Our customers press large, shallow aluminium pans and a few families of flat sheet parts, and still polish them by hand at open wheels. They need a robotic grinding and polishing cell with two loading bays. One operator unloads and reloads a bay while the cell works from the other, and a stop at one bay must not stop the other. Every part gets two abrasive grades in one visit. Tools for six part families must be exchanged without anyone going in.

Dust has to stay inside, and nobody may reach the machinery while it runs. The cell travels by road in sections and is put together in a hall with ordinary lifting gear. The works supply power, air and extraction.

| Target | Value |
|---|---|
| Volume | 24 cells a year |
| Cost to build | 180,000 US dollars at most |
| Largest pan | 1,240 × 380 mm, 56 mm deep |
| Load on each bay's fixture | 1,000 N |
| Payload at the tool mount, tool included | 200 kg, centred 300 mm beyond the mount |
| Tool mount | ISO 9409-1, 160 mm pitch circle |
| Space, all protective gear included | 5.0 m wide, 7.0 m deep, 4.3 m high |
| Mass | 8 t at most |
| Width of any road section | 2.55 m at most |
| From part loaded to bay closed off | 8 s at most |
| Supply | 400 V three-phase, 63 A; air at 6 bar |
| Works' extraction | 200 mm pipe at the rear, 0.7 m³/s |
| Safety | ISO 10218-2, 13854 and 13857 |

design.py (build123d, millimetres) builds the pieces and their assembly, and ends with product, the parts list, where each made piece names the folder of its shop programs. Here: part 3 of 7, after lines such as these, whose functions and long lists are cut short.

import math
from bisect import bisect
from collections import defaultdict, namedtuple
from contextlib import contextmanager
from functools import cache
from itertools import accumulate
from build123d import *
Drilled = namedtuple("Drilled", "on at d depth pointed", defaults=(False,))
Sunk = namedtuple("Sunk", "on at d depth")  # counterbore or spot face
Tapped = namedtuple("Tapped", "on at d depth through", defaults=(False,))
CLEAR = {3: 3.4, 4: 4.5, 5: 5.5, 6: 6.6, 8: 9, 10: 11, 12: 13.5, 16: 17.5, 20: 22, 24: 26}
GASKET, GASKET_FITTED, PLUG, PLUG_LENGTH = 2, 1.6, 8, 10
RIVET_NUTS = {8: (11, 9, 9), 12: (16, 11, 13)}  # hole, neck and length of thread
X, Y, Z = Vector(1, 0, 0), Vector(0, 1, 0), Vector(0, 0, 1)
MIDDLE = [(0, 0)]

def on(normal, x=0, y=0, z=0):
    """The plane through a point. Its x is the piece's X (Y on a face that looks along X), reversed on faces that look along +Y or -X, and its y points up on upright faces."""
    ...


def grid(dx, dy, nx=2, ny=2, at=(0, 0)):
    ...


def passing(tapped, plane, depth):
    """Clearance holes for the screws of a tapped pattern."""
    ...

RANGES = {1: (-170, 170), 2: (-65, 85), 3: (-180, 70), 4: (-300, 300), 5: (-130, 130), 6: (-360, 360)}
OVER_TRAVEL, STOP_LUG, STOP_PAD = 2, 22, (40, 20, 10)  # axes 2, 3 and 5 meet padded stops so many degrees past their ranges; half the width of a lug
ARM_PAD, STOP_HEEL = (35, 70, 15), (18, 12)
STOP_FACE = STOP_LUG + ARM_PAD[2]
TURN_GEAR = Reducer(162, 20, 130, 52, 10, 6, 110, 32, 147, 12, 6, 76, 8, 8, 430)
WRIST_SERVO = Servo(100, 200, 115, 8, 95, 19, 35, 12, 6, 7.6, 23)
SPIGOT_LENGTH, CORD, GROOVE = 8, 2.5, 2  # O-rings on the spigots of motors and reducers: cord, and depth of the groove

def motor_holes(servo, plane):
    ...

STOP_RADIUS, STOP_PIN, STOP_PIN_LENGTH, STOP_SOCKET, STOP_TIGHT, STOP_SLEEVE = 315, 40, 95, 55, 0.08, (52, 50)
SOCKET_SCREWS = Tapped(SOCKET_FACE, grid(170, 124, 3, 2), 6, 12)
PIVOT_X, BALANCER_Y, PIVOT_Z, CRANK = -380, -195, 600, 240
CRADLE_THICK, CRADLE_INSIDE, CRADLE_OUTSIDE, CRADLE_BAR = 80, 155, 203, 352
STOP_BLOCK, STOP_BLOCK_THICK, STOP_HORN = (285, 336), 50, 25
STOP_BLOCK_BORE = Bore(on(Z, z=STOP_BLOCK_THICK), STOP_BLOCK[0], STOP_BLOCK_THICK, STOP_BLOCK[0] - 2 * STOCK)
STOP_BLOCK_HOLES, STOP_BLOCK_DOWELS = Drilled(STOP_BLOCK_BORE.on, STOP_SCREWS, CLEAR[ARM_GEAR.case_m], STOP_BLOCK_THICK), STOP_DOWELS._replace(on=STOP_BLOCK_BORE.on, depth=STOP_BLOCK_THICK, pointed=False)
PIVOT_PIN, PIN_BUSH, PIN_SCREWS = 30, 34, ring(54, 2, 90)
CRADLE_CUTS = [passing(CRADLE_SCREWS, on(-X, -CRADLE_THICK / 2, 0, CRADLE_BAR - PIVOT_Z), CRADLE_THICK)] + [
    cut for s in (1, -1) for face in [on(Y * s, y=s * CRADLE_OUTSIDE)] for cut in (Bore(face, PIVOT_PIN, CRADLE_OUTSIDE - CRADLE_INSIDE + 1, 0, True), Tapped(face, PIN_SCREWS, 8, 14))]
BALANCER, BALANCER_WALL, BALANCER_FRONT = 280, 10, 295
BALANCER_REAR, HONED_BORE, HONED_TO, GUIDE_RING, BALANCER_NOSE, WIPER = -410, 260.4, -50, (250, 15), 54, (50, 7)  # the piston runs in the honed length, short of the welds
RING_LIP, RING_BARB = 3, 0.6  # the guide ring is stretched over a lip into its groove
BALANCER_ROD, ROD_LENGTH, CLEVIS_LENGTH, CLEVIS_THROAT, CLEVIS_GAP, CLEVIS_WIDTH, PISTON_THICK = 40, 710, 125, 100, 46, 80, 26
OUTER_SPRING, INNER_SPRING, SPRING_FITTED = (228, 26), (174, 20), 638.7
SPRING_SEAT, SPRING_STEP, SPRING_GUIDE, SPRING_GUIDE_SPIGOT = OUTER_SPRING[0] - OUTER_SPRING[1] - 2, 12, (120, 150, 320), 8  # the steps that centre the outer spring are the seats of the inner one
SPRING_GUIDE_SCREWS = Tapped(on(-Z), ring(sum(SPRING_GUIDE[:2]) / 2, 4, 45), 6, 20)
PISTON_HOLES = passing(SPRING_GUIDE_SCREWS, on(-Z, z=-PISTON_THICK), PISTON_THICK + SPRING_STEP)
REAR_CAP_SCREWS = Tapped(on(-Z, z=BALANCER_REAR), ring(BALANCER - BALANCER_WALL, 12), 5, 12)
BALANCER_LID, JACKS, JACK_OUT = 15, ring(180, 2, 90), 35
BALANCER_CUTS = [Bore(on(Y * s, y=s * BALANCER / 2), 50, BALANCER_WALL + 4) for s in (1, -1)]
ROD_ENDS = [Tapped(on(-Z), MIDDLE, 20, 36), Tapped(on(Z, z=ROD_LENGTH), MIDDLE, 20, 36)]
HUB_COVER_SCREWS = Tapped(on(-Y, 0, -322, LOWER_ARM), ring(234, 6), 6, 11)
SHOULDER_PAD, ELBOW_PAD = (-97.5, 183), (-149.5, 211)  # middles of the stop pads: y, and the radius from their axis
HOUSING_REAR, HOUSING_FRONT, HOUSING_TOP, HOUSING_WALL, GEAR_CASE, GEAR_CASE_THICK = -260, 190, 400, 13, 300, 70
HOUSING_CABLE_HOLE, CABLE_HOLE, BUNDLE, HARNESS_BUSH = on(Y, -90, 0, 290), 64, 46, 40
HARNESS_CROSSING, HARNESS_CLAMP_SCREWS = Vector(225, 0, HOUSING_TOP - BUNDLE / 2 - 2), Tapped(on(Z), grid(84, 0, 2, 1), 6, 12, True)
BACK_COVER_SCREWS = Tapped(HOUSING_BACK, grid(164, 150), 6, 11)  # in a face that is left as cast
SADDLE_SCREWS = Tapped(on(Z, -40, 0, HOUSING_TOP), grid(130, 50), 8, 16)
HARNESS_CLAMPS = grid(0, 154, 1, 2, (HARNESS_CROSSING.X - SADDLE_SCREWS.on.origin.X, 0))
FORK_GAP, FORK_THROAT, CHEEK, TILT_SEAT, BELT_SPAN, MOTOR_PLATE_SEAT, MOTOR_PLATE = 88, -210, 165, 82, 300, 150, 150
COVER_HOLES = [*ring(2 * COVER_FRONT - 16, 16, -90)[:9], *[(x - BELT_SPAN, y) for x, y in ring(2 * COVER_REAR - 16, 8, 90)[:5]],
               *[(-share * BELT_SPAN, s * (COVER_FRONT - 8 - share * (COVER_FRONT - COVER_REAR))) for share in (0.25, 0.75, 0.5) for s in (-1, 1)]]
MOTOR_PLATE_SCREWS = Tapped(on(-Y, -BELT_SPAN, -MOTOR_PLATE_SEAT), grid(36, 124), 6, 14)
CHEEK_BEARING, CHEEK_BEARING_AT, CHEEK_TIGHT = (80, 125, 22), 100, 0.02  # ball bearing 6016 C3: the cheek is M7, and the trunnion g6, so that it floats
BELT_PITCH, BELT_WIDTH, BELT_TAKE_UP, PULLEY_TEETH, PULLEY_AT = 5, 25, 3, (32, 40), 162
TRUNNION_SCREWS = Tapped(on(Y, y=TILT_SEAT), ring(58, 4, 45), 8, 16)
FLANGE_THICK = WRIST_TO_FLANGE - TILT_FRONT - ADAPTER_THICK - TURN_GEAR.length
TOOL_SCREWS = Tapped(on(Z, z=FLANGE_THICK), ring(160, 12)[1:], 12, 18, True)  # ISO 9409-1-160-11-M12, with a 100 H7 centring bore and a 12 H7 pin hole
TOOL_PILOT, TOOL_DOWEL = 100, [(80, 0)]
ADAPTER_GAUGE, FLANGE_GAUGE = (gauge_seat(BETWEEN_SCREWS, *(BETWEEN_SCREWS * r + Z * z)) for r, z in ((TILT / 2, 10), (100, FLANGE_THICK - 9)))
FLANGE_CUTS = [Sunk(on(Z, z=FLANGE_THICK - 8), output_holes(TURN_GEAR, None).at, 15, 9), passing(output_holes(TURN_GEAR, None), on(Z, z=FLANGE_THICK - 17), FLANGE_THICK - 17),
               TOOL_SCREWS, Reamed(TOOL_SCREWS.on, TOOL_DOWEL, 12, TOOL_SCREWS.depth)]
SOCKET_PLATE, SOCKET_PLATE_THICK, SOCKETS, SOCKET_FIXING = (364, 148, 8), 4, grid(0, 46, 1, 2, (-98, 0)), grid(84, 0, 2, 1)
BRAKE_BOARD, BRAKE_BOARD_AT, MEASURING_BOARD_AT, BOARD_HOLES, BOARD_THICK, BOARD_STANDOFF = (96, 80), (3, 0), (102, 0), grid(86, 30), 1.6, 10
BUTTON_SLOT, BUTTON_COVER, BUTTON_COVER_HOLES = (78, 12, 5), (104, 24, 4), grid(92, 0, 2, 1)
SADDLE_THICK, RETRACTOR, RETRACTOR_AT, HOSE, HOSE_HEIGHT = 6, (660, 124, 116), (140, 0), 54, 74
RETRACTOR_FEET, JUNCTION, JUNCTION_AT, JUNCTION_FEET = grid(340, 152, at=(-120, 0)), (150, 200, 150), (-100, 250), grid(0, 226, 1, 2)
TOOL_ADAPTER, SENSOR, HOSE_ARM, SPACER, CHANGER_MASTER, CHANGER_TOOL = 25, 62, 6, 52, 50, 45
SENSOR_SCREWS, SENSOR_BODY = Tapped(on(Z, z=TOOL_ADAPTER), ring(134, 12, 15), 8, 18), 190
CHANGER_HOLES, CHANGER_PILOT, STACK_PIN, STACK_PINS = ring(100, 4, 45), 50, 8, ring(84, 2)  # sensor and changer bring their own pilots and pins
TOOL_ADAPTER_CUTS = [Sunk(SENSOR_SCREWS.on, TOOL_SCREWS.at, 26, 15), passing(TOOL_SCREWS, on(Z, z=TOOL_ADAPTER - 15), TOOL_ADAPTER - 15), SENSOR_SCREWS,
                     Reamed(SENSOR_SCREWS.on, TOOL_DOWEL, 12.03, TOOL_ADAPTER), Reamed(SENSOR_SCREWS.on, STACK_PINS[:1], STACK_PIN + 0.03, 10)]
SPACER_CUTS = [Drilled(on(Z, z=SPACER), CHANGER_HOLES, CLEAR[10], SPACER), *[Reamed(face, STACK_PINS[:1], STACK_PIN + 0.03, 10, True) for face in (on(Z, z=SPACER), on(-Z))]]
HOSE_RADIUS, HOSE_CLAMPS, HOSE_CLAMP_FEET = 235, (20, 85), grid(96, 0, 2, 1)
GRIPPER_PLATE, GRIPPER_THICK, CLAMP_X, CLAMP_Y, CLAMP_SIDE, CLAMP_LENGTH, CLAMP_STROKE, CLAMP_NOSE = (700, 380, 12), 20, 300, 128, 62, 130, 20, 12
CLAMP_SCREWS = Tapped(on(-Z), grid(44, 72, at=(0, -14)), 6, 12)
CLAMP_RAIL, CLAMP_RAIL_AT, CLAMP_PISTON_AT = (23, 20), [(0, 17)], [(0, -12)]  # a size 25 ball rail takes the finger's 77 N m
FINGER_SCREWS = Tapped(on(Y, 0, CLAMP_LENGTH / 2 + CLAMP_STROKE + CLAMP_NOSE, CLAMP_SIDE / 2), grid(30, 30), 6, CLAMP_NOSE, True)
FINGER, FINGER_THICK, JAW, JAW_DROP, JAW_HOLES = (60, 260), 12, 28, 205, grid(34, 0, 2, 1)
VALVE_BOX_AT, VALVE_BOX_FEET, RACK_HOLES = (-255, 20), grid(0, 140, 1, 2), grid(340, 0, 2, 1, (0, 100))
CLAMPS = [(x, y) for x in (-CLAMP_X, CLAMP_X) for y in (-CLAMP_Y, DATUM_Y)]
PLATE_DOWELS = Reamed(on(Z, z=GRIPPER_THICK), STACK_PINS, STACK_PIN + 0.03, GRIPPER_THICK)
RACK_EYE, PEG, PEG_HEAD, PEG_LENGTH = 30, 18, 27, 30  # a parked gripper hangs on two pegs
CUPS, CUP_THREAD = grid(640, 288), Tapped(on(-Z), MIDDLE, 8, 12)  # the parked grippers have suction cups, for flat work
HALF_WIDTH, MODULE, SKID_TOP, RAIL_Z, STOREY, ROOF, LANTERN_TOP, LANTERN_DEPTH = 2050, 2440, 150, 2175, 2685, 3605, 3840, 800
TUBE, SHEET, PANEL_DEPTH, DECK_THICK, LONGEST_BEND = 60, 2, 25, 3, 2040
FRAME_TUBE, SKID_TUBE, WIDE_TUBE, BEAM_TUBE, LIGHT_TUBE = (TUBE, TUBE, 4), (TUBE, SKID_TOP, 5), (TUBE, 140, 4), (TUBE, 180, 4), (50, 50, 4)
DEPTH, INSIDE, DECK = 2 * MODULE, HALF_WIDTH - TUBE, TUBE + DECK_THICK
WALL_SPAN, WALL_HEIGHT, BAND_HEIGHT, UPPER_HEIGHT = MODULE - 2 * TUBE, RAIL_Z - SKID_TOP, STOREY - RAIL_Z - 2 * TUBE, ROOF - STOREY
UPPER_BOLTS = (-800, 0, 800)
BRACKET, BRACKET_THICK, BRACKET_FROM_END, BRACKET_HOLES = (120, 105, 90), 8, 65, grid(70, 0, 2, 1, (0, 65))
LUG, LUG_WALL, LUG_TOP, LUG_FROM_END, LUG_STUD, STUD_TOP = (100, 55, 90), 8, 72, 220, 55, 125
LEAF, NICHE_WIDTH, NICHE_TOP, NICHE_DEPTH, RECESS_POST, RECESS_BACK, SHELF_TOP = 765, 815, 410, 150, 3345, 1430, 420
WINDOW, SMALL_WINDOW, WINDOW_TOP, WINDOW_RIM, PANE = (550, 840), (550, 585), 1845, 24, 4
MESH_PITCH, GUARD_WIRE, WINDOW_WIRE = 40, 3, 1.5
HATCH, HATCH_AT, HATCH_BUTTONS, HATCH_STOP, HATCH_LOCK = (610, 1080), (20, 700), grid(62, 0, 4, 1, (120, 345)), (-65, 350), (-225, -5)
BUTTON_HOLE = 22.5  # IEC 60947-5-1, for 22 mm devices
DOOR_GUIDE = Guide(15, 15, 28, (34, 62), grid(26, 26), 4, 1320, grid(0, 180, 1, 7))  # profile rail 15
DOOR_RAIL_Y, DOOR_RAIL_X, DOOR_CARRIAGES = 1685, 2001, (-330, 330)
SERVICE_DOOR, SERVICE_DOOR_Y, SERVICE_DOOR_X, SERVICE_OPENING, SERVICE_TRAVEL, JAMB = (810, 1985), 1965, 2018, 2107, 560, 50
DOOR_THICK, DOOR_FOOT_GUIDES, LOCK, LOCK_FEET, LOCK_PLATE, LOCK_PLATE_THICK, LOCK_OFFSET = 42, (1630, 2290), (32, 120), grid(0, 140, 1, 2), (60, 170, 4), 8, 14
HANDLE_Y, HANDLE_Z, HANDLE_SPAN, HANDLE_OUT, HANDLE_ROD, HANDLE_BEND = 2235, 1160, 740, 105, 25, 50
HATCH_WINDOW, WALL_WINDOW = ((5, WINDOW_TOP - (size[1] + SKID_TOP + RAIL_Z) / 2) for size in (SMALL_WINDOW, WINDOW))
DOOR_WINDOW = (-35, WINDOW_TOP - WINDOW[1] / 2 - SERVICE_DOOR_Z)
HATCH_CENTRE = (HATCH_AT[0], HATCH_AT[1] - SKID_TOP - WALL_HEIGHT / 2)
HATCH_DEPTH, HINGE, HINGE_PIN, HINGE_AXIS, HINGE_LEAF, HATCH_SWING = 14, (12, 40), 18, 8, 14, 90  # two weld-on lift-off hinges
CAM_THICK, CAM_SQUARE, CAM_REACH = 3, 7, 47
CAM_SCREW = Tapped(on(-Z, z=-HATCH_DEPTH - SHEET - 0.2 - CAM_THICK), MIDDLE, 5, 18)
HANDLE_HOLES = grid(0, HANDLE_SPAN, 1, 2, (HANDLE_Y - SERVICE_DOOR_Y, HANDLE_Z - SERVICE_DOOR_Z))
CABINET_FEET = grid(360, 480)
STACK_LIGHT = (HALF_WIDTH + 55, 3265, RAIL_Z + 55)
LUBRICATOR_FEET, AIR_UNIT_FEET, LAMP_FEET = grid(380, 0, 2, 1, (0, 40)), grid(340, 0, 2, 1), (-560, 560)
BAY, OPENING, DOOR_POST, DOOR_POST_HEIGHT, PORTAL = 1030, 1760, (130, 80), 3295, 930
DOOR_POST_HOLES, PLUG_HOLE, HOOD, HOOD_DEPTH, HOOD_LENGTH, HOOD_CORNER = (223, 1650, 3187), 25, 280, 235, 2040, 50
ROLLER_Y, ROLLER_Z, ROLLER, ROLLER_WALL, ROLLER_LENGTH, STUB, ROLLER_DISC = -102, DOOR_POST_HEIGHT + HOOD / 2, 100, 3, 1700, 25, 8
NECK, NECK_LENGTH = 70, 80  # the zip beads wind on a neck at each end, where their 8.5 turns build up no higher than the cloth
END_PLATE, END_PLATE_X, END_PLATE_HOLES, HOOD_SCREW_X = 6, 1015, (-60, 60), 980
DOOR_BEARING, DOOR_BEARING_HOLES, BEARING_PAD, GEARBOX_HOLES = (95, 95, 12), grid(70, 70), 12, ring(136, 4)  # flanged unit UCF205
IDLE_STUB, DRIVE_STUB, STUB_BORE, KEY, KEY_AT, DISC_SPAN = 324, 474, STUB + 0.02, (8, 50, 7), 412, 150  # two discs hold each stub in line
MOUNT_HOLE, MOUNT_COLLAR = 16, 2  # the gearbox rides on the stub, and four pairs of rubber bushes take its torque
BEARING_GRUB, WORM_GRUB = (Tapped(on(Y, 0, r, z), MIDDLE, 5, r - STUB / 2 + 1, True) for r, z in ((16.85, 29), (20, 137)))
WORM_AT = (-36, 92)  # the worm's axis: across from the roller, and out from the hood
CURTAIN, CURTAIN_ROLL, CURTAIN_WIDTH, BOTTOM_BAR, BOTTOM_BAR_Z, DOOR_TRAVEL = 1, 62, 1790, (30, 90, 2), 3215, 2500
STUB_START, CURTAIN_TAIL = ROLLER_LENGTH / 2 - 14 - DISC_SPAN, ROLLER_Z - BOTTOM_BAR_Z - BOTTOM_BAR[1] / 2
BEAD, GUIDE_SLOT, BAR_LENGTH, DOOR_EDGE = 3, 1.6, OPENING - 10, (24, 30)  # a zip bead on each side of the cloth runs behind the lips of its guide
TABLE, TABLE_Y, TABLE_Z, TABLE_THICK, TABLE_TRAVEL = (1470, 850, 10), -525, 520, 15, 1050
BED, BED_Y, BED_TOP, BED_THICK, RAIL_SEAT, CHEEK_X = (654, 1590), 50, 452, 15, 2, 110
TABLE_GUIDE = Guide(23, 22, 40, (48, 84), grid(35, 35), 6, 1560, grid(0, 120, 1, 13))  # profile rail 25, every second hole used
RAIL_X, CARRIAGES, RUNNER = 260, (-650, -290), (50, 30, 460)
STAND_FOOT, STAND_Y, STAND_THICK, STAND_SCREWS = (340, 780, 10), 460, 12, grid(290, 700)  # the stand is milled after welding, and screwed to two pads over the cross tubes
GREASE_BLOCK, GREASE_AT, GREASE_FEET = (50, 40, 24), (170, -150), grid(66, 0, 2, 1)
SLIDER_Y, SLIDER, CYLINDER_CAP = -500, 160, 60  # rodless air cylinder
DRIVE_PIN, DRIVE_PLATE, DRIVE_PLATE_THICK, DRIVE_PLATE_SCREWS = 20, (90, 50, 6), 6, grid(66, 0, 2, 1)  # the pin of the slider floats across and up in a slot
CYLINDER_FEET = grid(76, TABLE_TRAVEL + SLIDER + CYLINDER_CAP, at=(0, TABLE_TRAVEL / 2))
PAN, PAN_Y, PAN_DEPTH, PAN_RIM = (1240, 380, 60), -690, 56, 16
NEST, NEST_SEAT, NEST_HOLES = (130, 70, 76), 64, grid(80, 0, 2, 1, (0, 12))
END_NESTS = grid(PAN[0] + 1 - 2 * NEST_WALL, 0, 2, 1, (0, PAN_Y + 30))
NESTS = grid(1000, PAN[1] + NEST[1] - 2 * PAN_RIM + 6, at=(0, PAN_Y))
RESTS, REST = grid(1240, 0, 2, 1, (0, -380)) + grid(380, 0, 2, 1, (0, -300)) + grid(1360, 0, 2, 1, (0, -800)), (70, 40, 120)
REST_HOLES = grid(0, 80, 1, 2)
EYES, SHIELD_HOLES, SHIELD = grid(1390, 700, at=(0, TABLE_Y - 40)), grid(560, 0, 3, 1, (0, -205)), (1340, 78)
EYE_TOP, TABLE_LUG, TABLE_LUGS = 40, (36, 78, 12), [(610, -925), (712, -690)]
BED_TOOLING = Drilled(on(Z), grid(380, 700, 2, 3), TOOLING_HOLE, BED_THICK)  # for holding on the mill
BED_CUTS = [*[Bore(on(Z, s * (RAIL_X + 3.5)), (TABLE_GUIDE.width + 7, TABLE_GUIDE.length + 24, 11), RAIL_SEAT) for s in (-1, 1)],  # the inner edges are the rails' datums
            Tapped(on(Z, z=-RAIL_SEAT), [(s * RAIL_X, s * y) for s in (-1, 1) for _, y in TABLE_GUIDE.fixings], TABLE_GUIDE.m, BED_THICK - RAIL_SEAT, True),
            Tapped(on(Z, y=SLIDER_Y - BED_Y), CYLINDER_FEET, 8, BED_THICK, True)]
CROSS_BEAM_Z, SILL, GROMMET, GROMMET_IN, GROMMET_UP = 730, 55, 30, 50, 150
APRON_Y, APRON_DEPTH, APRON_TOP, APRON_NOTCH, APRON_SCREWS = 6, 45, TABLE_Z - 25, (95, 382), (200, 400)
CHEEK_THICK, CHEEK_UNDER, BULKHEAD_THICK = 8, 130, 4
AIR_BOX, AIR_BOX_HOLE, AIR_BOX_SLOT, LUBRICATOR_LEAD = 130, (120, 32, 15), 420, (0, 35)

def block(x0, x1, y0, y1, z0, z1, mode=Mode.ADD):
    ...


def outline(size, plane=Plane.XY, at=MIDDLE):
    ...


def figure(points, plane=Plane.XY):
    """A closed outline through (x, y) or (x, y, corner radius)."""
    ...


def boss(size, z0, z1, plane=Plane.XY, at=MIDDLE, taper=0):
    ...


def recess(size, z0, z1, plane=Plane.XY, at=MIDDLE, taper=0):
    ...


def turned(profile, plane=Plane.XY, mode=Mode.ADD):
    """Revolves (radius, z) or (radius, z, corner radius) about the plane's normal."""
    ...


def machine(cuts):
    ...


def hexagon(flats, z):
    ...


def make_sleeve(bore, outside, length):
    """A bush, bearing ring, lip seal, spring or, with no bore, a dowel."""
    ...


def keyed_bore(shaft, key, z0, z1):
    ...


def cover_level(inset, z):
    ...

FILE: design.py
def make_tool_flange():
    seat, t, pilot = TURN_GEAR.carrier / 2, FLANGE_THICK, TOOL_PILOT / 2
    with BuildPart() as flange:
        turned([(15, 0), (seat, 0), (seat, -3), (seat + 1, -4), (64, -4), (64, t - TOOL_SCREWS.depth), (100, t - TOOL_SCREWS.depth), (100, t - 1), (99, t),
                (pilot + 1, t), (pilot, t - 1), (pilot, t - 8), (15, t - 8)])
        machine([*FLANGE_CUTS, FLANGE_GAUGE])
    return flange.part


def make_trunnion():
    r, seat = CHEEK_BEARING[0] / 2 - 0.01, CHEEK_BEARING_AT + CHEEK_BEARING[2] - TILT_SEAT
    with BuildPart() as trunnion:
        turned([(18, 0), (r - 1, 0), (r, 1), (r, seat + 0.5), (r + 5, seat + 0.5), (r + 5, seat + 5), (r + 4, seat + 6), (20, seat + 6), (18, seat + 4)])
        recess(CLEAR[8], 0, seat + 6, at=TRUNNION_SCREWS.at)
    return trunnion.part


def make_cheek_bearing_ring(outer):
    bore, outside, width = CHEEK_BEARING
    edge, play = (outside / 2, 0.03) if outer else (bore / 2, 0)
    land, track, near, far = (bore + outside) / 4 - 3 + play, (bore + outside) / 4 + 5 + play, 6 - play, width - 6 + play
    with BuildPart() as race:
        turned([(edge, 0), (land, 0), (land, near), (track, near), (track, far), (land, far), (land, width), (edge, width)])
    return race.part


def make_motor_plate():
    with BuildPart() as plate:
        boss(MOTOR_PLATE, 0, SPIGOT_LENGTH)
        Hole(WRIST_SERVO.spigot / 2 + 0.2)
        recess(WRIST_SERVO.m, 0, SPIGOT_LENGTH, at=motor_holes(WRIST_SERVO, None).at)
        recess((7, 7 + 2 * BELT_TAKE_UP, 3), 0, SPIGOT_LENGTH, at=[(y, x) for x, y in MOTOR_PLATE_SCREWS.at])  # slots, to slacken and tension the belt
    return plate.part


def make_wrist_gasket():
    with BuildPart() as gasket:
        extrude(cover_level(0, 0), GASKET)
        extrude(cover_level(16, 0), GASKET, mode=Mode.SUBTRACT)
        recess(CLEAR[5], 0, GASKET, at=COVER_HOLES)
    return gasket.part


def make_hub_cover():
    with BuildPart() as cover:
        boss(252, 0, 3)
        recess(CLEAR[6], 0, 3, at=HUB_COVER_SCREWS.at)
    return cover.part


def make_housing_cover():
    with BuildPart() as cover:
        boss((190, 240, 55), 0, 3)
        recess(CLEAR[6], 0, 3, at=BACK_COVER_SCREWS.at)
    return cover.part


def make_arm_buffer():
    with BuildPart() as buffer:
        boss((62, 62, 8), 0, 24, taper=4)
        recess(CLEAR[10], 0, 24)
        recess(20, 9, 24)
    return buffer.part


def make_stop_pin():
    r = (STOP_PIN + STOP_TIGHT) / 2
    with BuildPart() as pin:
        turned([(0, -STOP_SOCKET), (r - 1, -STOP_SOCKET), (r, 2 - STOP_SOCKET), (r, STOP_PIN_LENGTH - 2), (r - 2, STOP_PIN_LENGTH), (0, STOP_PIN_LENGTH)])
    return pin.part

@cache
def stop_block_blank():
    """Its two horns lie flat against the pads and heels of the lower arm's lug."""
    r, tip = STOP_BLOCK[1] / 2, SHOULDER_PAD[1] + ARM_PAD[1] / 2 + STOP_HEEL[0]
    corner = Vector(tip, STOP_FACE + STOP_HORN)
    tangent = (corner.normalized() * r).rotate(Axis.Z, math.degrees(math.acos(r / corner.length)))
    ends = [[Vector(x, s * y).rotate(Axis.Z, 90 - end + s * OVER_TRAVEL) for x, y in ((100, STOP_FACE), (tip, STOP_FACE), (corner.X, corner.Y), (tangent.X, tangent.Y))]
            for s, end in zip((1, -1), RANGES[2])]
    with BuildPart() as stop:
        with BuildSketch():
            with BuildLine():
                Polyline(*ends[1][::-1], *ends[0])
                ThreePointArc(ends[0][-1], (0, -r), ends[1][-1])
            make_face()
            Circle(STOP_BLOCK_BORE.cored / 2, mode=Mode.SUBTRACT)
        extrude(amount=STOP_BLOCK_THICK)
    return stop.part


def make_stop_block():
    with BuildPart() as stop:
        add(stop_block_blank())
        machine([STOP_BLOCK_BORE, STOP_BLOCK_HOLES, STOP_BLOCK_DOWELS])
    return stop.part


@cache
def cradle_blank():
    low, inside, outside = CRADLE_BAR - PIVOT_Z, CRADLE_INSIDE, CRADLE_OUTSIDE
    with BuildPart() as cradle:
        extrude(figure([(-outside, 62, 12), (-outside, -120, 150), (-45, low - 42, 60), (outside, low - 42, 30), (outside, 62, 12), (inside, 62, 12),
                        (inside, low + 40, 100), (-50, low + 40, 80), (-inside, -100, 100), (-inside, 62, 12)], Plane.YZ), CRADLE_THICK / 2, both=True)
    return cradle.part


def make_cradle():
    with BuildPart() as cradle:
        add(cradle_blank())
        machine(CRADLE_CUTS)
    return cradle.part


def make_pivot_pin(length):
    r = PIVOT_PIN / 2 - 0.025
    with BuildPart() as pin:
        turned([(0, -length), (r - 1, -length), (r, 1 - length), (r, 0), (35, 0), (35, 7), (34, 8), (0, 8)])
        recess(CLEAR[8], 0, 8, at=PIN_SCREWS)
    return pin.part


def make_cradle_pin():
    return make_pivot_pin(CRADLE_OUTSIDE - BALANCER / 2 + 7)


def make_clevis_pin():
    return make_pivot_pin(CLEVIS_WIDTH)


def make_balancer_tube():
    with BuildPart() as tube:
        boss(BALANCER, BALANCER_REAR, BALANCER_FRONT)
        Hole(BALANCER / 2 - BALANCER_WALL)
        recess(HONED_BORE, BALANCER_REAR, HONED_TO)
        machine([REAR_CAP_SCREWS, *BALANCER_CUTS])
    return tube.part


def make_balancer_boss():
    with BuildPart() as eye:
        turned([(PIN_BUSH / 2, 0), (24, 0), (24.9, 1), (24.9, 22), (PIN_BUSH / 2 + 0.5, 22), (PIN_BUSH / 2, 21.5)])
    return eye.part


def make_balancer_head():
    r, bore, nose = BALANCER / 2, BALANCER_ROD / 2 + 2, BALANCER_NOSE
    seat, spigot, step, end = SPRING_SEAT / 2, SPRING_GUIDE[1] / 2 + 1, -8 - SPRING_STEP, -8 - 2 * SPRING_STEP
    with BuildPart() as head:
        turned([(bore, end), (spigot - 2, end), (spigot, end + 2), (spigot, step), (seat - 2, step), (seat, step + 2), (seat, -8),
                (r - BALANCER_WALL - 1.5, -8), (r - BALANCER_WALL - 0.15, -7), (r - BALANCER_WALL - 0.15, 0), (r, 0), (r, 12), (r - 14, 22), (105, 22), (95, 34), (55, 34),
                (45, nose), (WIPER[0] / 2 + 0.5, nose), (WIPER[0] / 2, nose - 0.5), (WIPER[0] / 2, nose - WIPER[1]), (bore + 1, nose - WIPER[1]), (bore, nose - WIPER[1] - 1)])
    return head.part


def make_balancer_lid():
    return plate(BALANCER + 6, BALANCER_LID, [(CLEAR[5], REAR_CAP_SCREWS.at + MIDDLE), (16, JACKS)])  # the middle hole is a vent


def make_balancer_piston():
    r, seat, rod = BALANCER / 2 - BALANCER_WALL - 1.5, GUIDE_RING[0] / 2, BALANCER_ROD / 2 + 0.1
    step, spigot, top = SPRING_SEAT / 2, SPRING_GUIDE[0] / 2 - 0.2, SPRING_STEP + SPRING_GUIDE_SPIGOT
    with BuildPart() as piston:
        turned([(CLEAR[20] / 2, -PISTON_THICK), (r - 1, -PISTON_THICK), (r, 1 - PISTON_THICK), (r, -GUIDE_RING[1] - RING_LIP), (seat, -GUIDE_RING[1] - RING_LIP),
                (seat, -RING_LIP), (seat + RING_BARB, -RING_LIP), (seat + RING_BARB, 1 - RING_LIP), (seat - 0.5, 0),
                (step, 0), (step, SPRING_STEP - 2), (step - 2, SPRING_STEP), (spigot, SPRING_STEP), (spigot, top - 1), (spigot - 1, top),
                (rod + 1, top), (rod, top - 1), (rod, 0), (CLEAR[20] / 2, 0)])
        machine([PISTON_HOLES])
    return piston.part


def make_spring_guide():
    with BuildPart() as guide:
        add(make_sleeve(*SPRING_GUIDE))
        machine([SPRING_GUIDE_SCREWS])
    return guide.part


def make_balancer_spring(coil, wire, step=0):
    return make_sleeve(coil - wire, coil + wire, SPRING_FITTED - 2 * step)


def make_balancer_rod():
    with BuildPart() as rod:
        boss(BALANCER_ROD, 0, ROD_LENGTH)
        machine(ROD_ENDS)
    return rod.part


# ================================================================ sheet and tube
def folded(path, t, z0, z1, plane=Plane.XY):
    """A strip whose metal lies left of a path of right angles. A third number in a point is that bend's inside radius."""
    ways = [(Vector(*b[:2]) - Vector(*a[:2])).normalized() for a, b in zip(path, path[1:])]
    near, far = [], []
    for k, point in enumerate(path):
        meeting = ways[max(k - 1, 0):k + 1]
        other = Vector(*point[:2]) + sum((Z.cross(w) for w in meeting), Vector()) * t
        radius = point[2] if len(point) > 2 else t
        radii = [(), ()] if len(meeting) == 1 else [(radius + t,), (radius,)][::1 if meeting[0].cross(meeting[1]).Z > 0 else -1]
        near.append((*point[:2], *radii[0]))
        far.append((other.X, other.Y, *radii[1]))
    extrude(figure(near + far[::-1], plane.offset(z0)), z1 - z0)


def tray(width, height, depth=PANEL_DEPTH, t=SHEET, ends=None):
    """A panel with its face on z = 0 and four flanges behind it."""
    for across, along, deep, plane in ((width, height, depth, Plane.XZ), (height, width, ends or depth, Plane.YZ)):
        half = min(along - 4 * t, LONGEST_BEND) / 2  # the longest flanges stop short of the corners
        folded([(across / 2, -deep), (across / 2, 0), (-across / 2, 0), (-across / 2, -deep)], t, -half, half, plane)


def panel(width, height, depth=PANEL_DEPTH, t=SHEET, holes=(), ends=None):
    with BuildPart() as sheet:
        tray(width, height, depth, t, ends)
        for size, at in holes:
            recess(size, -t, 0, at=at)
    return sheet.part


def plate(size, t, holes=()):
    with BuildPart() as flat:
        extrude(figure(size) if isinstance(size, list) else outline(size), t)
        for hole, at in holes:
            recess(hole, 0, t, at=at)
    return flat.part


def tube(size, length, holes=()):
    """Hollow section along z about its middle. holes: (side, diameter, [(across, along)]) through one wall."""
    w, h, wall = size
    with BuildPart() as bar:
        boss((w, h, 1.5 * wall), -length / 2, length / 2)
        recess((w - 2 * wall, h - 2 * wall, wall / 2), -length / 2, length / 2)
        for side, d, at in holes:
            recess(d, -wall, 0, on(side, side.X * w / 2, side.Y * h / 2), at)
    return bar.part


def moved(points, by):
    return [(x + by[0], y + by[1]) for x, y in points]


def make_mesh(width, height, wire=WINDOW_WIRE):
    """As thick all over as where two wires cross"""
    nx, ny = round(width / MESH_PITCH), round(height / MESH_PITCH)
    dx, dy = (width - wire) / nx, (height - wire) / ny
    gap = Wire.make_rect(dx - wire, dy - wire)
    return Solid.extrude(Face(Wire.make_rect(width, height), [Pos(x, y) * gap for x, y in grid(dx, dy, nx, ny)]), Z * 2 * wire)


def make_box_unit(size, feet, m, foot=5, slot=0):
    """A bought box on a foot plate."""
    spread = [max(2 * max(abs(p[k]) for p in feet) + 3 * m, size[k] / 2) for k in (0, 1)]
    with BuildPart() as unit:
        boss((*size[:2], 8), 0, size[2])
        chamfer(unit.edges().group_by(Axis.Z)[-1], 3)
        boss((*spread, 4), 0, foot)
        recess((CLEAR[m] + slot, CLEAR[m], m / 2) if slot else CLEAR[m], 0, foot, at=feet)
    return unit.part


# ================================================================ arm: electrics and hose package
def board_holes():
    return moved(BOARD_HOLES, BRAKE_BOARD_AT) + moved(BOARD_HOLES, MEASURING_BOARD_AT)


def make_socket_plate():
    return plate(SOCKET_PLATE, SOCKET_PLATE_THICK, [((66, 30, 3), SOCKETS), (4, [p for s in SOCKETS for p in moved(SOCKET_FIXING, s)]), (3, board_holes()),
                                                    (CLEAR[6], SOCKET_SCREWS.at), (BUTTON_SLOT, [BRAKE_BOARD_AT]), (4, moved(BUTTON_COVER_HOLES, BRAKE_BOARD_AT))])


def make_socket():
    with BuildPart() as socket:
        boss((96, 42, 4), 0, 4)
        boss((72, 38, 5), 4, 62)
        boss(28, 62, 80)
        boss((64, 28, 3), -22, 0)
        recess(CLEAR[4], 0, 4, at=SOCKET_FIXING)
    return socket.part


def make_standoff():
    with BuildPart() as standoff:
        extrude(hexagon(5.5, 0), BOARD_STANDOFF)
        boss(3, -SOCKET_PLATE_THICK, 0)
        recess(3, BOARD_STANDOFF - 7, BOARD_STANDOFF)
    return standoff.part


def make_brake_release_board():
    return plate(BRAKE_BOARD, BOARD_THICK, [(3.2, BOARD_HOLES)])


def make_measuring_board():
    with BuildPart() as board:
        add(make_brake_release_board())
        boss((52, 18, 4), BOARD_THICK, 19, at=[(0, 26)])  # backup cell
        boss((16, 16), BOARD_THICK, 4, at=grid(26, 0, 2, 1))
        boss((30, 12), BOARD_THICK, 14, at=grid(40, 0, 2, 1, (0, -28)))
    return board.part


def make_hose_saddle():
    with BuildPart() as saddle:
        folded([(-205, 200), (-205, 0), (320, 0)], SADDLE_THICK, -110, 95, Plane.XZ)
        extrude(figure([(-185, 100), (120, 100), (-20, 385, 20), (-185, 385, 20)]), SADDLE_THICK)
        extrude(figure([(-96, 60), (10, 60), (40, 201), (-96, 201)], Plane.YZ), -210, mode=Mode.SUBTRACT)
        recess(CLEAR[8], 0, SADDLE_THICK, at=SADDLE_SCREWS.at)
        recess(CLEAR[6], 0, SADDLE_THICK, at=[p for spot in HARNESS_CLAMPS for p in moved(HARNESS_CLAMP_SCREWS.at, spot)])
        recess(6, 0, SADDLE_THICK, at=moved(RETRACTOR_FEET, RETRACTOR_AT) + moved(JUNCTION_FEET, JUNCTION_AT))
    return saddle.part


def make_retractor():
    length, width, height = RETRACTOR
    with BuildPart() as case:
        boss((width, height, 26), -length / 2, length / 2, on(X, z=HOSE_HEIGHT))
        boss(HOSE + 26, length / 2, length / 2 + 24, on(X, z=HOSE_HEIGHT))
        for x in {p[0] for p in RETRACTOR_FEET}:
            boss((36, 172, 6), 0, 6, at=[(x, 0)])
            boss((36, 70), 6, 20, at=[(x, 0)])
        recess((length - 120, 50, 12), -3, 0, on(Z, z=HOSE_HEIGHT + height / 2))
        recess(HOSE + 6, 40 - length / 2, length, on(X, z=HOSE_HEIGHT))
        recess(CLEAR[6], 0, 6, at=RETRACTOR_FEET)
    return case.part


def make_harness_clamp():
    """A bridge that holds the harness against the plate on z = 0."""
    bundle = on(Y, z=HARNESS_CROSSING.Z - HOUSING_TOP)
    with BuildPart() as clamp:
        boss(BUNDLE + 16, -15, 15, bundle)
        block(-BUNDLE, BUNDLE, -15, 15, 0, BUNDLE, Mode.SUBTRACT)
        boss((102, 30, 6), -HARNESS_CLAMP_SCREWS.depth, 0)
        recess(BUNDLE, -15, 15, bundle)
        machine([HARNESS_CLAMP_SCREWS])
    return clamp.part


def make_hose_clamp():
    with BuildPart() as clamp:
        boss((116, 36, 6), 0, 8)
        boss(HOSE + 30, -18, 18, on(Y, z=HOSE / 2 + 17))
        recess(HOSE + 6, -18, 18, on(Y, z=HOSE / 2 + 17))
        recess(CLEAR[6], 0, 8, at=HOSE_CLAMP_FEET)
    return clamp.part


# ================================================================ gripper
def make_tool_adapter():
    pilot, t = TOOL_PILOT / 2 - 0.02, TOOL_ADAPTER
    with BuildPart() as adapter:
        turned([(CHANGER_PILOT / 2, -HOSE_ARM - 6), (pilot - 1, -HOSE_ARM - 6), (pilot, -HOSE_ARM - 5), (pilot, 0), (100, 0), (100, t - 2), (98, t), (CHANGER_PILOT / 2 + 1, t), (CHANGER_PILOT / 2, t - 1)])
        machine(TOOL_ADAPTER_CUTS)
    return adapter.part


def make_force_sensor():
    pilot, r = CHANGER_PILOT / 2 - 0.03, SENSOR_BODY / 2
    with BuildPart() as sensor:
        turned([(0, -5), (pilot, -5), (pilot, 0), (r, 0), (r, 44), (60, 44), (60, SENSOR), (pilot, SENSOR), (pilot, SENSOR + 5), (0, SENSOR + 5)])
        boss(STACK_PIN, -8, SENSOR + 8, at=STACK_PINS[:1])
        machine([passing(SENSOR_SCREWS, on(Z, z=44), 44), Tapped(on(Z, z=SENSOR), CHANGER_HOLES, 10, 24)])
    return sensor.part


def make_hose_arm():
    feet = [(Rot(0, 0, a) * Pos(HOSE_RADIUS + x, y)).position for a in HOSE_CLAMPS for x, y in HOSE_CLAMP_FEET]
    with BuildPart() as arm:
        boss(200, 0, HOSE_ARM)
        for angle in HOSE_CLAMPS:
            boss((HOSE_RADIUS + 64, 60, 16), 0, HOSE_ARM, Plane.XY.rotated((0, 0, angle)), [(HOSE_RADIUS / 2 + 32, 0)])
        recess(TOOL_PILOT + 0.4, 0, HOSE_ARM)
        recess(CLEAR[12], 0, HOSE_ARM, at=TOOL_SCREWS.at + TOOL_DOWEL)
        recess(6, 0, HOSE_ARM, at=[(p.X, p.Y) for p in feet])
    return arm.part


def make_tool_spacer():
    r = CHANGER_PILOT / 2
    with BuildPart() as spacer:
        turned([(r + 1, 0), (72, 0), (73, 1), (73, SPACER - 1), (72, SPACER), (r + 1, SPACER), (r, SPACER - 1), (r, 1)])
        machine(SPACER_CUTS)
    return spacer.part


def make_changer_master():
    with BuildPart() as master:
        turned([(0, -5), (CHANGER_PILOT / 2 - 0.03, -5), (CHANGER_PILOT / 2 - 0.03, 0), (66, 0), (66, CHANGER_MASTER), (30, CHANGER_MASTER), (28, CHANGER_MASTER + 22), (0, CHANGER_MASTER + 22)])
        block(55, 125, -34, 34, 2, CHANGER_MASTER)  # air and signal module
        boss(STACK_PIN, -8, 0, at=STACK_PINS[1:])
        machine([Drilled(on(-Z), CHANGER_HOLES, CLEAR[10], CHANGER_MASTER), Sunk(on(Z, z=CHANGER_MASTER), CHANGER_HOLES, 18, 12)])
    return master.part


def make_changer_tool():
    with BuildPart() as side:
        turned([(30.1, 0), (66, 0), (66, CHANGER_TOOL), (0, CHANGER_TOOL), (0, 23), (28.1, 23)])
        block(-125, -55, -34, 34, 0, CHANGER_TOOL - 2)  # the module's mate
        boss(STACK_PIN, CHANGER_TOOL, CHANGER_TOOL + 10, at=STACK_PINS)
        machine([Tapped(on(Z, z=CHANGER_TOOL), CHANGER_HOLES, 10, 24)])
    return side.part


def gripper_blank():
    clamps = [(x + u, y - math.copysign(1, y) * v) for x, y in CLAMPS for u, v in CLAMP_SCREWS.at]
    return plate(GRIPPER_PLATE, GRIPPER_THICK, [((150, 130, 25), [(230, -20)]), ((220, 60, 25), grid(0, 250, 1, 2)), (CLEAR[10], CHANGER_HOLES), (CLEAR[6], clamps),
                                                (6, moved(VALVE_BOX_FEET, VALVE_BOX_AT)), (RACK_EYE, RACK_HOLES), (CLEAR[8], CUPS)])


def make_gripper_plate():
    with BuildPart() as frame:
        add(gripper_blank())
        machine([PLATE_DOWELS])
    return frame.part


def make_rack_peg():
    bore, neck = CLEAR[8] / 2, GRIPPER_THICK + 0.5
    with BuildPart() as peg:
        turned([(bore, 0), (PEG / 2, 0), (PEG / 2, neck), (PEG_HEAD / 2, neck + 2), (PEG_HEAD / 2, PEG_LENGTH - 4), (PEG / 2, PEG_LENGTH), (bore, PEG_LENGTH)])
    return peg.part


def make_suction_cup():
    with BuildPart() as cup:
        turned([(0, 0), (12, 0), (12, 22), (22, 26), (16, 32), (30, 42), (28, 44), (12, 34), (0, 34)])
        machine([CUP_THREAD])
    return cup.part


def make_clamp_body():
    end = on(Y, 0, CLAMP_LENGTH / 2, CLAMP_SIDE / 2)
    with BuildPart() as clamp:
        boss((CLAMP_SIDE, CLAMP_SIDE, 4), -CLAMP_LENGTH, 0, end)
        recess(tuple(v + 0.06 for v in CLAMP_RAIL), -CLAMP_LENGTH + 4, 0, end, CLAMP_RAIL_AT)
        recess(16.06, -20, 0, end, CLAMP_PISTON_AT)
        recess(30.06, -30 - CLAMP_STROKE, -20, end, CLAMP_PISTON_AT)
        machine([CLAMP_SCREWS])
    return clamp.part


def make_clamp_slide():
    end = on(Y, 0, CLAMP_LENGTH / 2, CLAMP_SIDE / 2)
    with BuildPart() as slide:
        boss((CLAMP_SIDE - 2, CLAMP_SIDE - 4, 4), CLAMP_STROKE, CLAMP_STROKE + CLAMP_NOSE, end)
        boss(CLAMP_RAIL, CLAMP_STROKE + 6 - CLAMP_LENGTH, CLAMP_STROKE, end, CLAMP_RAIL_AT)
        boss(16, -20, CLAMP_STROKE, end, CLAMP_PISTON_AT)
        boss(30, -30, -20, end, CLAMP_PISTON_AT)
        machine([FINGER_SCREWS])
    return slide.part


def make_finger():
    w, top = FINGER[0] / 2, 28
    return plate([(-w, -top, 4), (w, -top, 4), (w, FINGER[1] - top, 8), (-w, FINGER[1] - top, 8)], FINGER_THICK, [(CLEAR[6], FINGER_SCREWS.at + moved(JAW_HOLES, (0, JAW_DROP - 8)))])


def milled(corners, cuts):
    with BuildPart() as piece:
        block(*(v for pair in zip(*corners) for v in pair))
        machine(cuts)
    return piece.part


# ================================================================ cabin
def window_screws(size):
    return grid(size[0] - WINDOW_RIM, (size[1] - WINDOW_RIM) / 2, 2, 3)


def window_light(size):
    return size[0] - 2 * WINDOW_RIM, size[1] - 2 * WINDOW_RIM


def window_holes(size, at):
    return [(window_light(size), [at]), (CLEAR[5], moved(window_screws(size), at))]


def make_hatch_panel():
    return panel(LEAF, WALL_HEIGHT, holes=[*window_holes(SMALL_WINDOW, HATCH_WINDOW), ((HATCH[0] - 80, HATCH[1] - 80, 10), [HATCH_CENTRE])])


def make_hatch():
    return panel(*HATCH, HATCH_DEPTH, holes=[(BUTTON_HOLE, [*HATCH_BUTTONS, HATCH_STOP, HATCH_LOCK])])


def make_hinge_pin_half():
    d, length = HINGE
    with BuildPart() as half:
        boss(d, -length, 0, on(Y))
        boss(7, 0, HINGE_PIN, on(Y))
        block(-3, d / 2 + 5, -length, 0, -HINGE_AXIS, -2)
        block(d / 2, d / 2 + 5, -length, 0, -HINGE_AXIS, 20)  # stop
        block(0, d / 2, -length, 0, -2, 2)
    return half.part


def make_hinge_socket_half():
    d, length = HINGE
    with BuildPart() as half:
        boss(d, 0, length, on(Y))
        block(-HINGE_LEAF, 0, 0, length, -3, 1)
        recess(7.2, 0, HINGE_PIN + 2, on(Y))
    return half.part


def make_service_door():
    with BuildPart() as door:
        add(panel(*SERVICE_DOOR, DOOR_THICK, holes=[*window_holes(WINDOW, DOOR_WINDOW), (CLEAR[8], HANDLE_HOLES)]))
        recess(CLEAR[4], -SHEET, 0, on(Y, 0, SERVICE_DOOR[1] / 2, DOOR_RAIL_X - SERVICE_DOOR_X), [(c + x, y) for c in DOOR_CARRIAGES for x, y in DOOR_GUIDE.holes if y < 0])
    return door.part


def make_door_handle():
    half = HANDLE_SPAN / 2
    with BuildPart() as handle:
        with BuildLine(Plane.YZ):
            FilletPolyline((-half, 0), (-half, HANDLE_OUT), (half, HANDLE_OUT), (half, 0), radius=HANDLE_BEND)
        sweep(outline(HANDLE_ROD, at=[(0, -half)]))
        machine([Tapped(on(-Z), grid(0, HANDLE_SPAN, 1, 2), 8, 20)])
    return handle.part


def upper_panel(width):
    with BuildPart() as sheet:
        tray(width, UPPER_HEIGHT, TUBE)
        recess(CLEAR[8], -SHEET, 0, on(-Y, y=-UPPER_HEIGHT / 2), [(x, -TUBE / 2) for x in UPPER_BOLTS])
    return sheet.part


def top_rail(shift):
    return tube(FRAME_TUBE, MODULE, [(Y, RIVET_NUTS[8][0], [(0, shift + y) for y in UPPER_BOLTS])])


def make_lantern_cover():
    with BuildPart() as cover:
        folded([(0, LANTERN_TOP + SHEET), (-LANTERN_DEPTH - SHEET, LANTERN_TOP + SHEET), (-LANTERN_DEPTH - SHEET, ROOF + SHEET)], SHEET, -LONGEST_BEND / 2, LONGEST_BEND / 2, Plane.YZ)
    return cover.part


def make_sill_duct():
    with BuildPart() as duct:
        folded([(TUBE, 0), (TUBE, SILL), (0, SILL), (0, 0)], SHEET, TUBE / 2 - PORTAL, PORTAL - TUBE / 2, Plane.YZ)
        recess((30, 12, 5), -2 * SHEET, 0, on(-Y, z=28), grid(45, 0, 3, 1, (-790, 0)))
    return duct.part


def skid_tube(*more_holes):
    brackets = [(z - SKID_TOP / 2, s * (MODULE / 2 - BRACKET_FROM_END) + y) for s in (-1, 1) for y, z in BRACKET_HOLES]
    return tube(SKID_TUBE, MODULE, [(X, RIVET_NUTS[12][0], brackets), *more_holes])


def make_anchor_bracket():
    width, height, foot = BRACKET
    with BuildPart() as bracket:
        folded([(0, foot), (0, 0, 10), (height, 0)], BRACKET_THICK, -width / 2, width / 2, Plane.YZ)
        recess(CLEAR[12], 0, BRACKET_THICK, at=BRACKET_HOLES)
        recess(CLEAR[16], 0, BRACKET_THICK, on(Y, z=foot - 30))
    return bracket.part


def make_levelling_lug():
    width, height, length = LUG
    with BuildPart() as lug:
        block(-width / 2, width / 2, 0, height, 0, length)
        block(LUG_WALL - width / 2, width / 2 - LUG_WALL, LUG_WALL, height, 0, length, Mode.SUBTRACT)
        recess(CLEAR[16], 0, LUG_WALL, on(Y, z=LUG_STUD))
    return lug.part


def make_levelling_foot():
    with BuildPart() as foot:
        turned([(0, 0), (32, 0), (32, 6), (13, 14), (13, 24), (8, 24), (8, STUD_TOP), (0, STUD_TOP)])
    return foot.part


def make_lamp_bracket():
    with BuildPart() as bracket:
        folded([(90, 0), (0, 0), (0, -48)], 3, -35, 35, Plane.XZ)
        recess(BUTTON_HOLE, -3, 0, at=[(STACK_LIGHT[0] - HALF_WIDTH, 0)])
    return bracket.part


def make_panel_device(head, back=40):
    """A 22 mm device: the profile of its head, on a threaded neck."""
    with BuildPart() as device:
        turned([(0, -back), (9, -back), (9, -14), (11, -14), (11, 0), *head])
    return device.part


def make_knob(head):
    with BuildPart() as knob:
        turned([(0, 0), *head])
    return knob.part


def make_hatch_lock():
    with BuildPart() as lock:
        boss(22, -14, 0)
        boss((30, 120, 8), 0, 8)
        recess(12.06, -14, 8)
    return lock.part


def make_hatch_handle():
    end = CAM_SCREW.on.origin.Z
    with BuildPart() as handle:
        boss((16, 80, 6), 8.05, 14, at=[(0, 12)])
        boss(12, end + CAM_THICK, 9)
        boss(16, end + CAM_THICK, -14.05)
        boss((CAM_SQUARE, CAM_SQUARE), end, end + CAM_THICK)
        machine([CAM_SCREW])
    return handle.part


def make_hatch_cam():
    return plate([(10, -10, 5), (10, 10, 5), (-CAM_REACH, 10, 9), (-CAM_REACH, -10, 9)], CAM_THICK, [((CAM_SQUARE + 0.05, CAM_SQUARE + 0.05), MIDDLE)])


def make_cabinet(size, vent):
    width, height, depth = size
    with BuildPart() as cabinet:
        block(-depth, -22, -width / 2, width / 2, 0, height)
        boss((width - 16, height - 16, 8), -22, 0, on(X, z=height / 2))  # door
        if vent:
            face = on(-Y, -200, -width / 2, height - 230)
            boss((180, 180, 8), 0, 8, face)
            recess((150, 12), 3, 8, face, grid(0, 24, 1, 6))
        machine([Tapped(on(-Z, -depth / 2), CABINET_FEET, 8, 20)])
    return cabinet.part


def make_lubricator():
    with BuildPart() as unit:
        block(-170, 170, -105, 25, 6, 136)
        fillet(unit.edges().filter_by(Axis.Y), 20)
        block(-176, 176, 25, 45, 0, 140)
        boss(60, 45, 105, on(Y, 70, 0, 80))
        boss((410, 30, 4), 0, 4, at=[(0, 40)])
        boss(16, -24, 0, at=[LUBRICATOR_LEAD])  # cable gland
        recess(CLEAR[5], 0, 4, at=LUBRICATOR_FEET)
    return unit.part


def rail_section(guide, play=0):
    w, n, h = guide.width / 2 + play, 0.36 * guide.width + play, guide.height
    half = [(w, -play), (w, 0.45 * h), (n, 0.6 * h), (w, 0.8 * h), (w, h + play)]
    return figure(half + [(-x, y) for x, y in half[::-1]], Plane.XZ)


def make_rail(guide):
    with BuildPart() as rail:
        extrude(rail_section(guide), guide.length / 2, both=True)
        machine([Drilled(on(-Z), guide.fixings, CLEAR[guide.m], guide.height), Sunk(on(Z, z=guide.height), guide.fixings, 1.5 * guide.m + 2, 1.5 * guide.m)])
    return rail.part


def make_carriage(guide):
    width, length = guide.carriage
    with BuildPart() as carriage:
        boss((width, 0.7 * length), 5, guide.total)
        boss((width - 2, length), 5, guide.total - 2)
        extrude(rail_section(guide, 0.05), length, both=True, mode=Mode.SUBTRACT)
        recess(guide.m, guide.total - 2 * guide.m, guide.total, at=guide.holes)
    return carriage.part


# ================================================================ roll-up doors
def door_post(side):
    """A channel, open toward the bay; its origin is the bay's edge on the wall."""
    width, depth = DOOR_POST
    holes = [(side * (PORTAL - OPENING / 2), z) for z in DOOR_POST_HOLES]
    with BuildPart() as post:
        block(0, side * width, -depth, 0, 0, DOOR_POST_HEIGHT)
        block(0, side * (width - SHEET), SHEET - depth, -SHEET, 0, DOOR_POST_HEIGHT, Mode.SUBTRACT)
        recess(CLEAR[8], 0, SHEET, on(-Y), holes)
        recess(PLUG_HOLE, -SHEET, 0, on(-Y, y=-depth), holes)
    return post.part


def make_hole_plug():
    r = PLUG_HOLE / 2
    with BuildPart() as plug:
        turned([(0, 0), (r - 1.2, 0), (r - 1.2, -8), (r - 0.4, -8), (r + 0.4, -SHEET - 0.1), (r - 0.1, -SHEET - 0.1), (r - 0.1, 0), (r + 2, 0), (r + 1, 2), (0, 2)])
    return plug.part


def guide_section():
    half, slot, room = DOOR_POST[1] / 2 - SHEET, GUIDE_SLOT / 2, BEAD
    side = [(20, room), (5, room), (5, slot), (0, slot), (0, half), (20, half), (20, half - 3), (4, half - 3), (4, room + 4), (24, room + 4)]
    return side + [(x, -y) for x, y in side[::-1]]


def make_curtain_guide():
    return plate(guide_section(), DOOR_POST_HEIGHT)

def make_door_hood():
    half = HOOD / 2
    with BuildPart() as hood:
        folded([(0, half), (-HOOD_DEPTH, half, HOOD_CORNER), (-HOOD_DEPTH, -half, HOOD_CORNER), (-DOOR_POST[1] - 4, -half)], 1.5, -HOOD_LENGTH / 2, HOOD_LENGTH / 2, Plane.YZ)
        recess(CLEAR[6], -1.5, 0, on(-Y, y=-HOOD_DEPTH), [(s * HOOD_SCREW_X, z) for s in (-1, 1) for z in END_PLATE_HOLES])
    return hood.part


def make_hood_end():
    front, half, t, bend = 1.5 - HOOD_DEPTH, HOOD / 2 - 2, END_PLATE, 8
    roller = on(X, y=ROLLER_Y)
    with BuildPart() as end:
        folded([(-55, front), (0, front, bend), (0, 0, bend), (-105, 0)], t, -84, 84)
        extrude(figure([(-t - bend, -half), (-t - bend, half), (front + t + bend, half, 44), (front + t + bend, -half, 44)], Plane.YZ), -t)
        recess(40, -t, 0, roller)
        recess(MOUNT_HOLE, -t, 0, roller, GEARBOX_HOLES)
        recess(CLEAR[8], 0, t, on(-Y, PORTAL - END_PLATE_X), [(0, z) for z in END_PLATE_HOLES])
        recess(6, -t, 0, on(-Y, HOOD_SCREW_X - END_PLATE_X, front), [(0, z) for z in END_PLATE_HOLES])
    return end.part


def make_roller_tube():
    return make_sleeve(ROLLER - 2 * ROLLER_WALL, ROLLER, ROLLER_LENGTH)


def make_roller_neck():
    return make_sleeve(NECK - 2 * ROLLER_WALL, NECK, NECK_LENGTH)


def stub(length, cuts=()):
    r = STUB / 2  # bright bar, h9
    with BuildPart() as shaft:
        turned([(0, 0), (r - 1, 0), (r, 1), (r, length - 1), (r - 1, length), (0, length)])
        machine(cuts)
    return shaft.part


def make_bearing_housing():
    with BuildPart() as housing:
        boss(DOOR_BEARING, 0, 14)
        boss(68, 14, 27, taper=10)
        recess(33.8, 0, 27)
        recess(12, 0, 14, at=DOOR_BEARING_HOLES)
    return housing.part


def make_bearing_insert():
    with BuildPart() as insert:
        add(make_sleeve(STUB_BORE, 33.7, 34))
        machine([BEARING_GRUB])
    return insert.part


def make_worm_case(side):
    worm = on(Y, side * WORM_AT[0], 0, WORM_AT[1])
    with BuildPart() as case:
        boss(156, 0, 12)
        boss(84, 12, 46)
        boss((118, 122, 16), 46, 130, at=[(-10 * side, 0)])
        recess((70, 8), 124, 130, at=grid(0, 88, 1, 2, (-10 * side, 0)))
        boss(74, -80, 66, worm)
        boss(124, -92, -80, worm)
        recess(114, 0, 4)
        recess(40.06, 0, 130)
        recess(8, 0, 12, at=GEARBOX_HOLES)
    return case.part


def make_door_encoder():
    with BuildPart() as box:
        boss((90, 62, 6), 130, 176, at=[(70, 26)])
    return box.part


def make_worm_wheel():
    with BuildPart() as wheel:
        boss(40, 44, 143)
        keyed_bore(STUB_BORE, KEY[0], 44, 120)
        recess(STUB_BORE, 120, 143)
        machine([WORM_GRUB])
    return wheel.part


def make_door_motor():
    with BuildPart() as motor:
        turned([(0, 0), (60, 0), (60, 14), (50, 20), (68, 34), (68, 155), (82, 155), (82, 240, 10), (66, 248), (66, 272, 14), (0, 272)])
        with BuildSketch(Plane.XY.offset(38)):
            with PolarLocations(72, 24):
                Rectangle(18, 4)
        extrude(amount=117)
        boss((84, 90, 8), 60, 122, on(X, z=100))
    return motor.part


def make_curtain_roll():
    """The wound cloth, whose edges dip to the stacks of beads on the necks."""
    edge = [(ROLLER / 2, (CURTAIN_WIDTH - ROLLER_LENGTH) / 2), (NECK / 2, BEAD), (NECK / 2, 0), (CURTAIN_ROLL - CURTAIN / 2, 0)]
    with BuildPart() as roll:
        turned(edge + [(r, CURTAIN_WIDTH - z) for r, z in edge[::-1]])
    return roll.part


def make_curtain_tail():
    with BuildPart() as cloth:
        boss((CURTAIN_WIDTH - BEAD, CURTAIN_TAIL), 0, CURTAIN)
        boss(BEAD, -CURTAIN_TAIL / 2, CURTAIN_TAIL / 2 - CURTAIN_ROLL / 2, on(Y, z=CURTAIN / 2), grid(CURTAIN_WIDTH - BEAD, 0, 2, 1))
    return cloth.part


def make_gearbox_bush():
    with BuildPart() as bush:
        turned([(4.2, -END_PLATE / 2), (MOUNT_HOLE / 2, -END_PLATE / 2), (MOUNT_HOLE / 2, 0), (10, 0), (10, MOUNT_COLLAR), (4.2, MOUNT_COLLAR)])
    return bush.part


# ================================================================ tables
def make_table_cheek():
    low, top = DECK + 2 * STAND_THICK, BED_TOP - BED_THICK
    return plate([(-720, top), (-720, 385), (-170, 215, 20), (-170, CHEEK_UNDER, 20), (80, CHEEK_UNDER, 8), (80, low), (840, low), (840, top)], CHEEK_THICK,
                 [((420, 180, 50), [(460, 250)]), (36, [(-115, 190)]), (8, [(TUBE / 2, z) for z in APRON_SCREWS])])


def make_table_bulkhead():
    return plate((2 * CHEEK_X - CHEEK_THICK, BED_TOP - BED_THICK - CHEEK_UNDER), BULKHEAD_THICK)


def make_table_foot():
    return plate(STAND_FOOT, STAND_THICK, [((150, 600, 30), MIDDLE), (CLEAR[12], STAND_SCREWS)])


def make_table_pad():
    return plate((STAND_FOOT[0] + 20, 80, 8), STAND_THICK, [(12, [(x, 0) for x, y in STAND_SCREWS if y > 0])])


def make_drive_plate():
    return plate(DRIVE_PLATE, DRIVE_PLATE_THICK, [((DRIVE_PIN + 8, DRIVE_PIN + 0.3, 5), MIDDLE), (CLEAR[6], DRIVE_PLATE_SCREWS)])


@cache
def bed_blank():
    with BuildPart() as bed:
        boss((*BED, 8), -BED_THICK, 0)
    return bed.part


def make_table_bed():
    with BuildPart() as bed:
        add(bed_blank())
        machine([BED_TOOLING, *BED_CUTS])
    return bed.part


def make_table_skirt():
    half, front = BED[0] / 2 + 5, BED_Y - BED[1] / 2 - 5
    with BuildPart() as skirt:
        folded([(-half, -190), (-half, front), (half, front), (half, -190)], 5, 372, 500)
    return skirt.part


def carriage_holes():
    return [p for x in (-RAIL_X, RAIL_X) for y in CARRIAGES for p in moved(TABLE_GUIDE.holes, (x, y))]


def nest_places():
    return [Pos(x, y) * Rot(0, 0, 0 if y > PAN_Y else 180) for x, y in NESTS] + [Pos(x, y) * Rot(0, 0, -math.copysign(90, x)) for x, y in END_NESTS]


def make_table_plate():
    nests = [(p.X, p.Y) for at in nest_places() for hole in NEST_HOLES for p in [(at * Pos(*hole)).position]]
    holes = [(CLEAR[6], carriage_holes()), (8, nests + [p for at in RESTS for p in moved(REST_HOLES, at)]), (10, EYES + TABLE_LUGS), (6, SHIELD_HOLES + moved(DRIVE_PLATE_SCREWS, (0, SLIDER_Y))),
             (DRIVE_PIN + 10, [(0, SLIDER_Y)]), (5, moved(GREASE_FEET, GREASE_AT)), ((240, 240, 30), grid(940, 0, 2, 1, (0, PAN_Y)))]
    return plate(TABLE, TABLE_THICK, [(d, moved(at, (0, -TABLE_Y))) for d, at in holes])


def flat_bar(size, d, holes):
    width, height, length = size
    with BuildPart() as bar:
        boss((width, length), 0, height)
        recess(d, 0, height, at=holes)
    return bar.part


def make_rodless_cylinder():
    start, end = -SLIDER / 2, TABLE_TRAVEL + SLIDER / 2
    with BuildPart() as cylinder:
        block(-27, 27, start, end, 0, 54)
        for y in (start - CYLINDER_CAP, end):
            block(-27, 27, y, y + CYLINDER_CAP, 0, 64)
            block(-48, 48, y, y + CYLINDER_CAP, 0, 8)
        recess(40.06, start, end, on(Y, z=25))
        block(-5.1, 5.1, start, end, 25, 54, Mode.SUBTRACT)
        recess(CLEAR[8], 0, 8, at=CYLINDER_FEET)
    return cylinder.part


def make_rodless_slider():
    with BuildPart() as slider:
        boss(40, -SLIDER / 2, SLIDER / 2, on(Y, z=25))
        block(-5, 5, -50, 50, 25, 55)
        block(-27, 27, -SLIDER / 2, SLIDER / 2, 54.1, TABLE_Z - BED_TOP - 3)
        boss(DRIVE_PIN, 60, TABLE_Z - BED_TOP + TABLE_THICK + DRIVE_PLATE_THICK + 2)
    return slider.part


def make_dust_shield():
    with BuildPart() as shield:
        folded([(-225, 0), (-185, 0), (-185, SHIELD[1]), (-100, SHIELD[1]), (-100, SHIELD[1] - 15)], 1.5, -SHIELD[0] / 2, SHIELD[0] / 2, Plane.YZ)
        recess(CLEAR[6], 0, 1.5, at=SHIELD_HOLES)
    return shield.part


def make_eye_bolt():
    with BuildPart() as eye:
        boss(10, -76, EYE_TOP)
        boss(42, -6, 6, on(Y, z=-92))
        recess(22, -6, 6, on(Y, z=-92))
    return eye.part


def make_table_lug():
    width, height, thick = TABLE_LUG
    with BuildPart() as lug:
        extrude(figure([(-width / 2, 0), (width / 2, 0), (width / 2, height, 17), (-width / 2, height, 17)], Plane.XZ), thick / 2, both=True)
        recess(16, -thick, thick, on(Y, z=height - width / 2))
        boss(10, 1 - TABLE_THICK, 0)
    return lug.part


def make_pan():
    w, h, r = PAN
    shell = lambda t: [outline((w - a - 2 * t, h - b - 2 * t, r - 12), on(Z, z=z)) for a, b, z in ((560, 150, t - PAN_DEPTH), (220, 70, t - 38), (2 * PAN_RIM, 2 * PAN_RIM, t))]
    with BuildPart() as pan:
        boss(PAN, 0, 2)
        loft(shell(0))
        loft(shell(2), mode=Mode.SUBTRACT)
    return pan.part
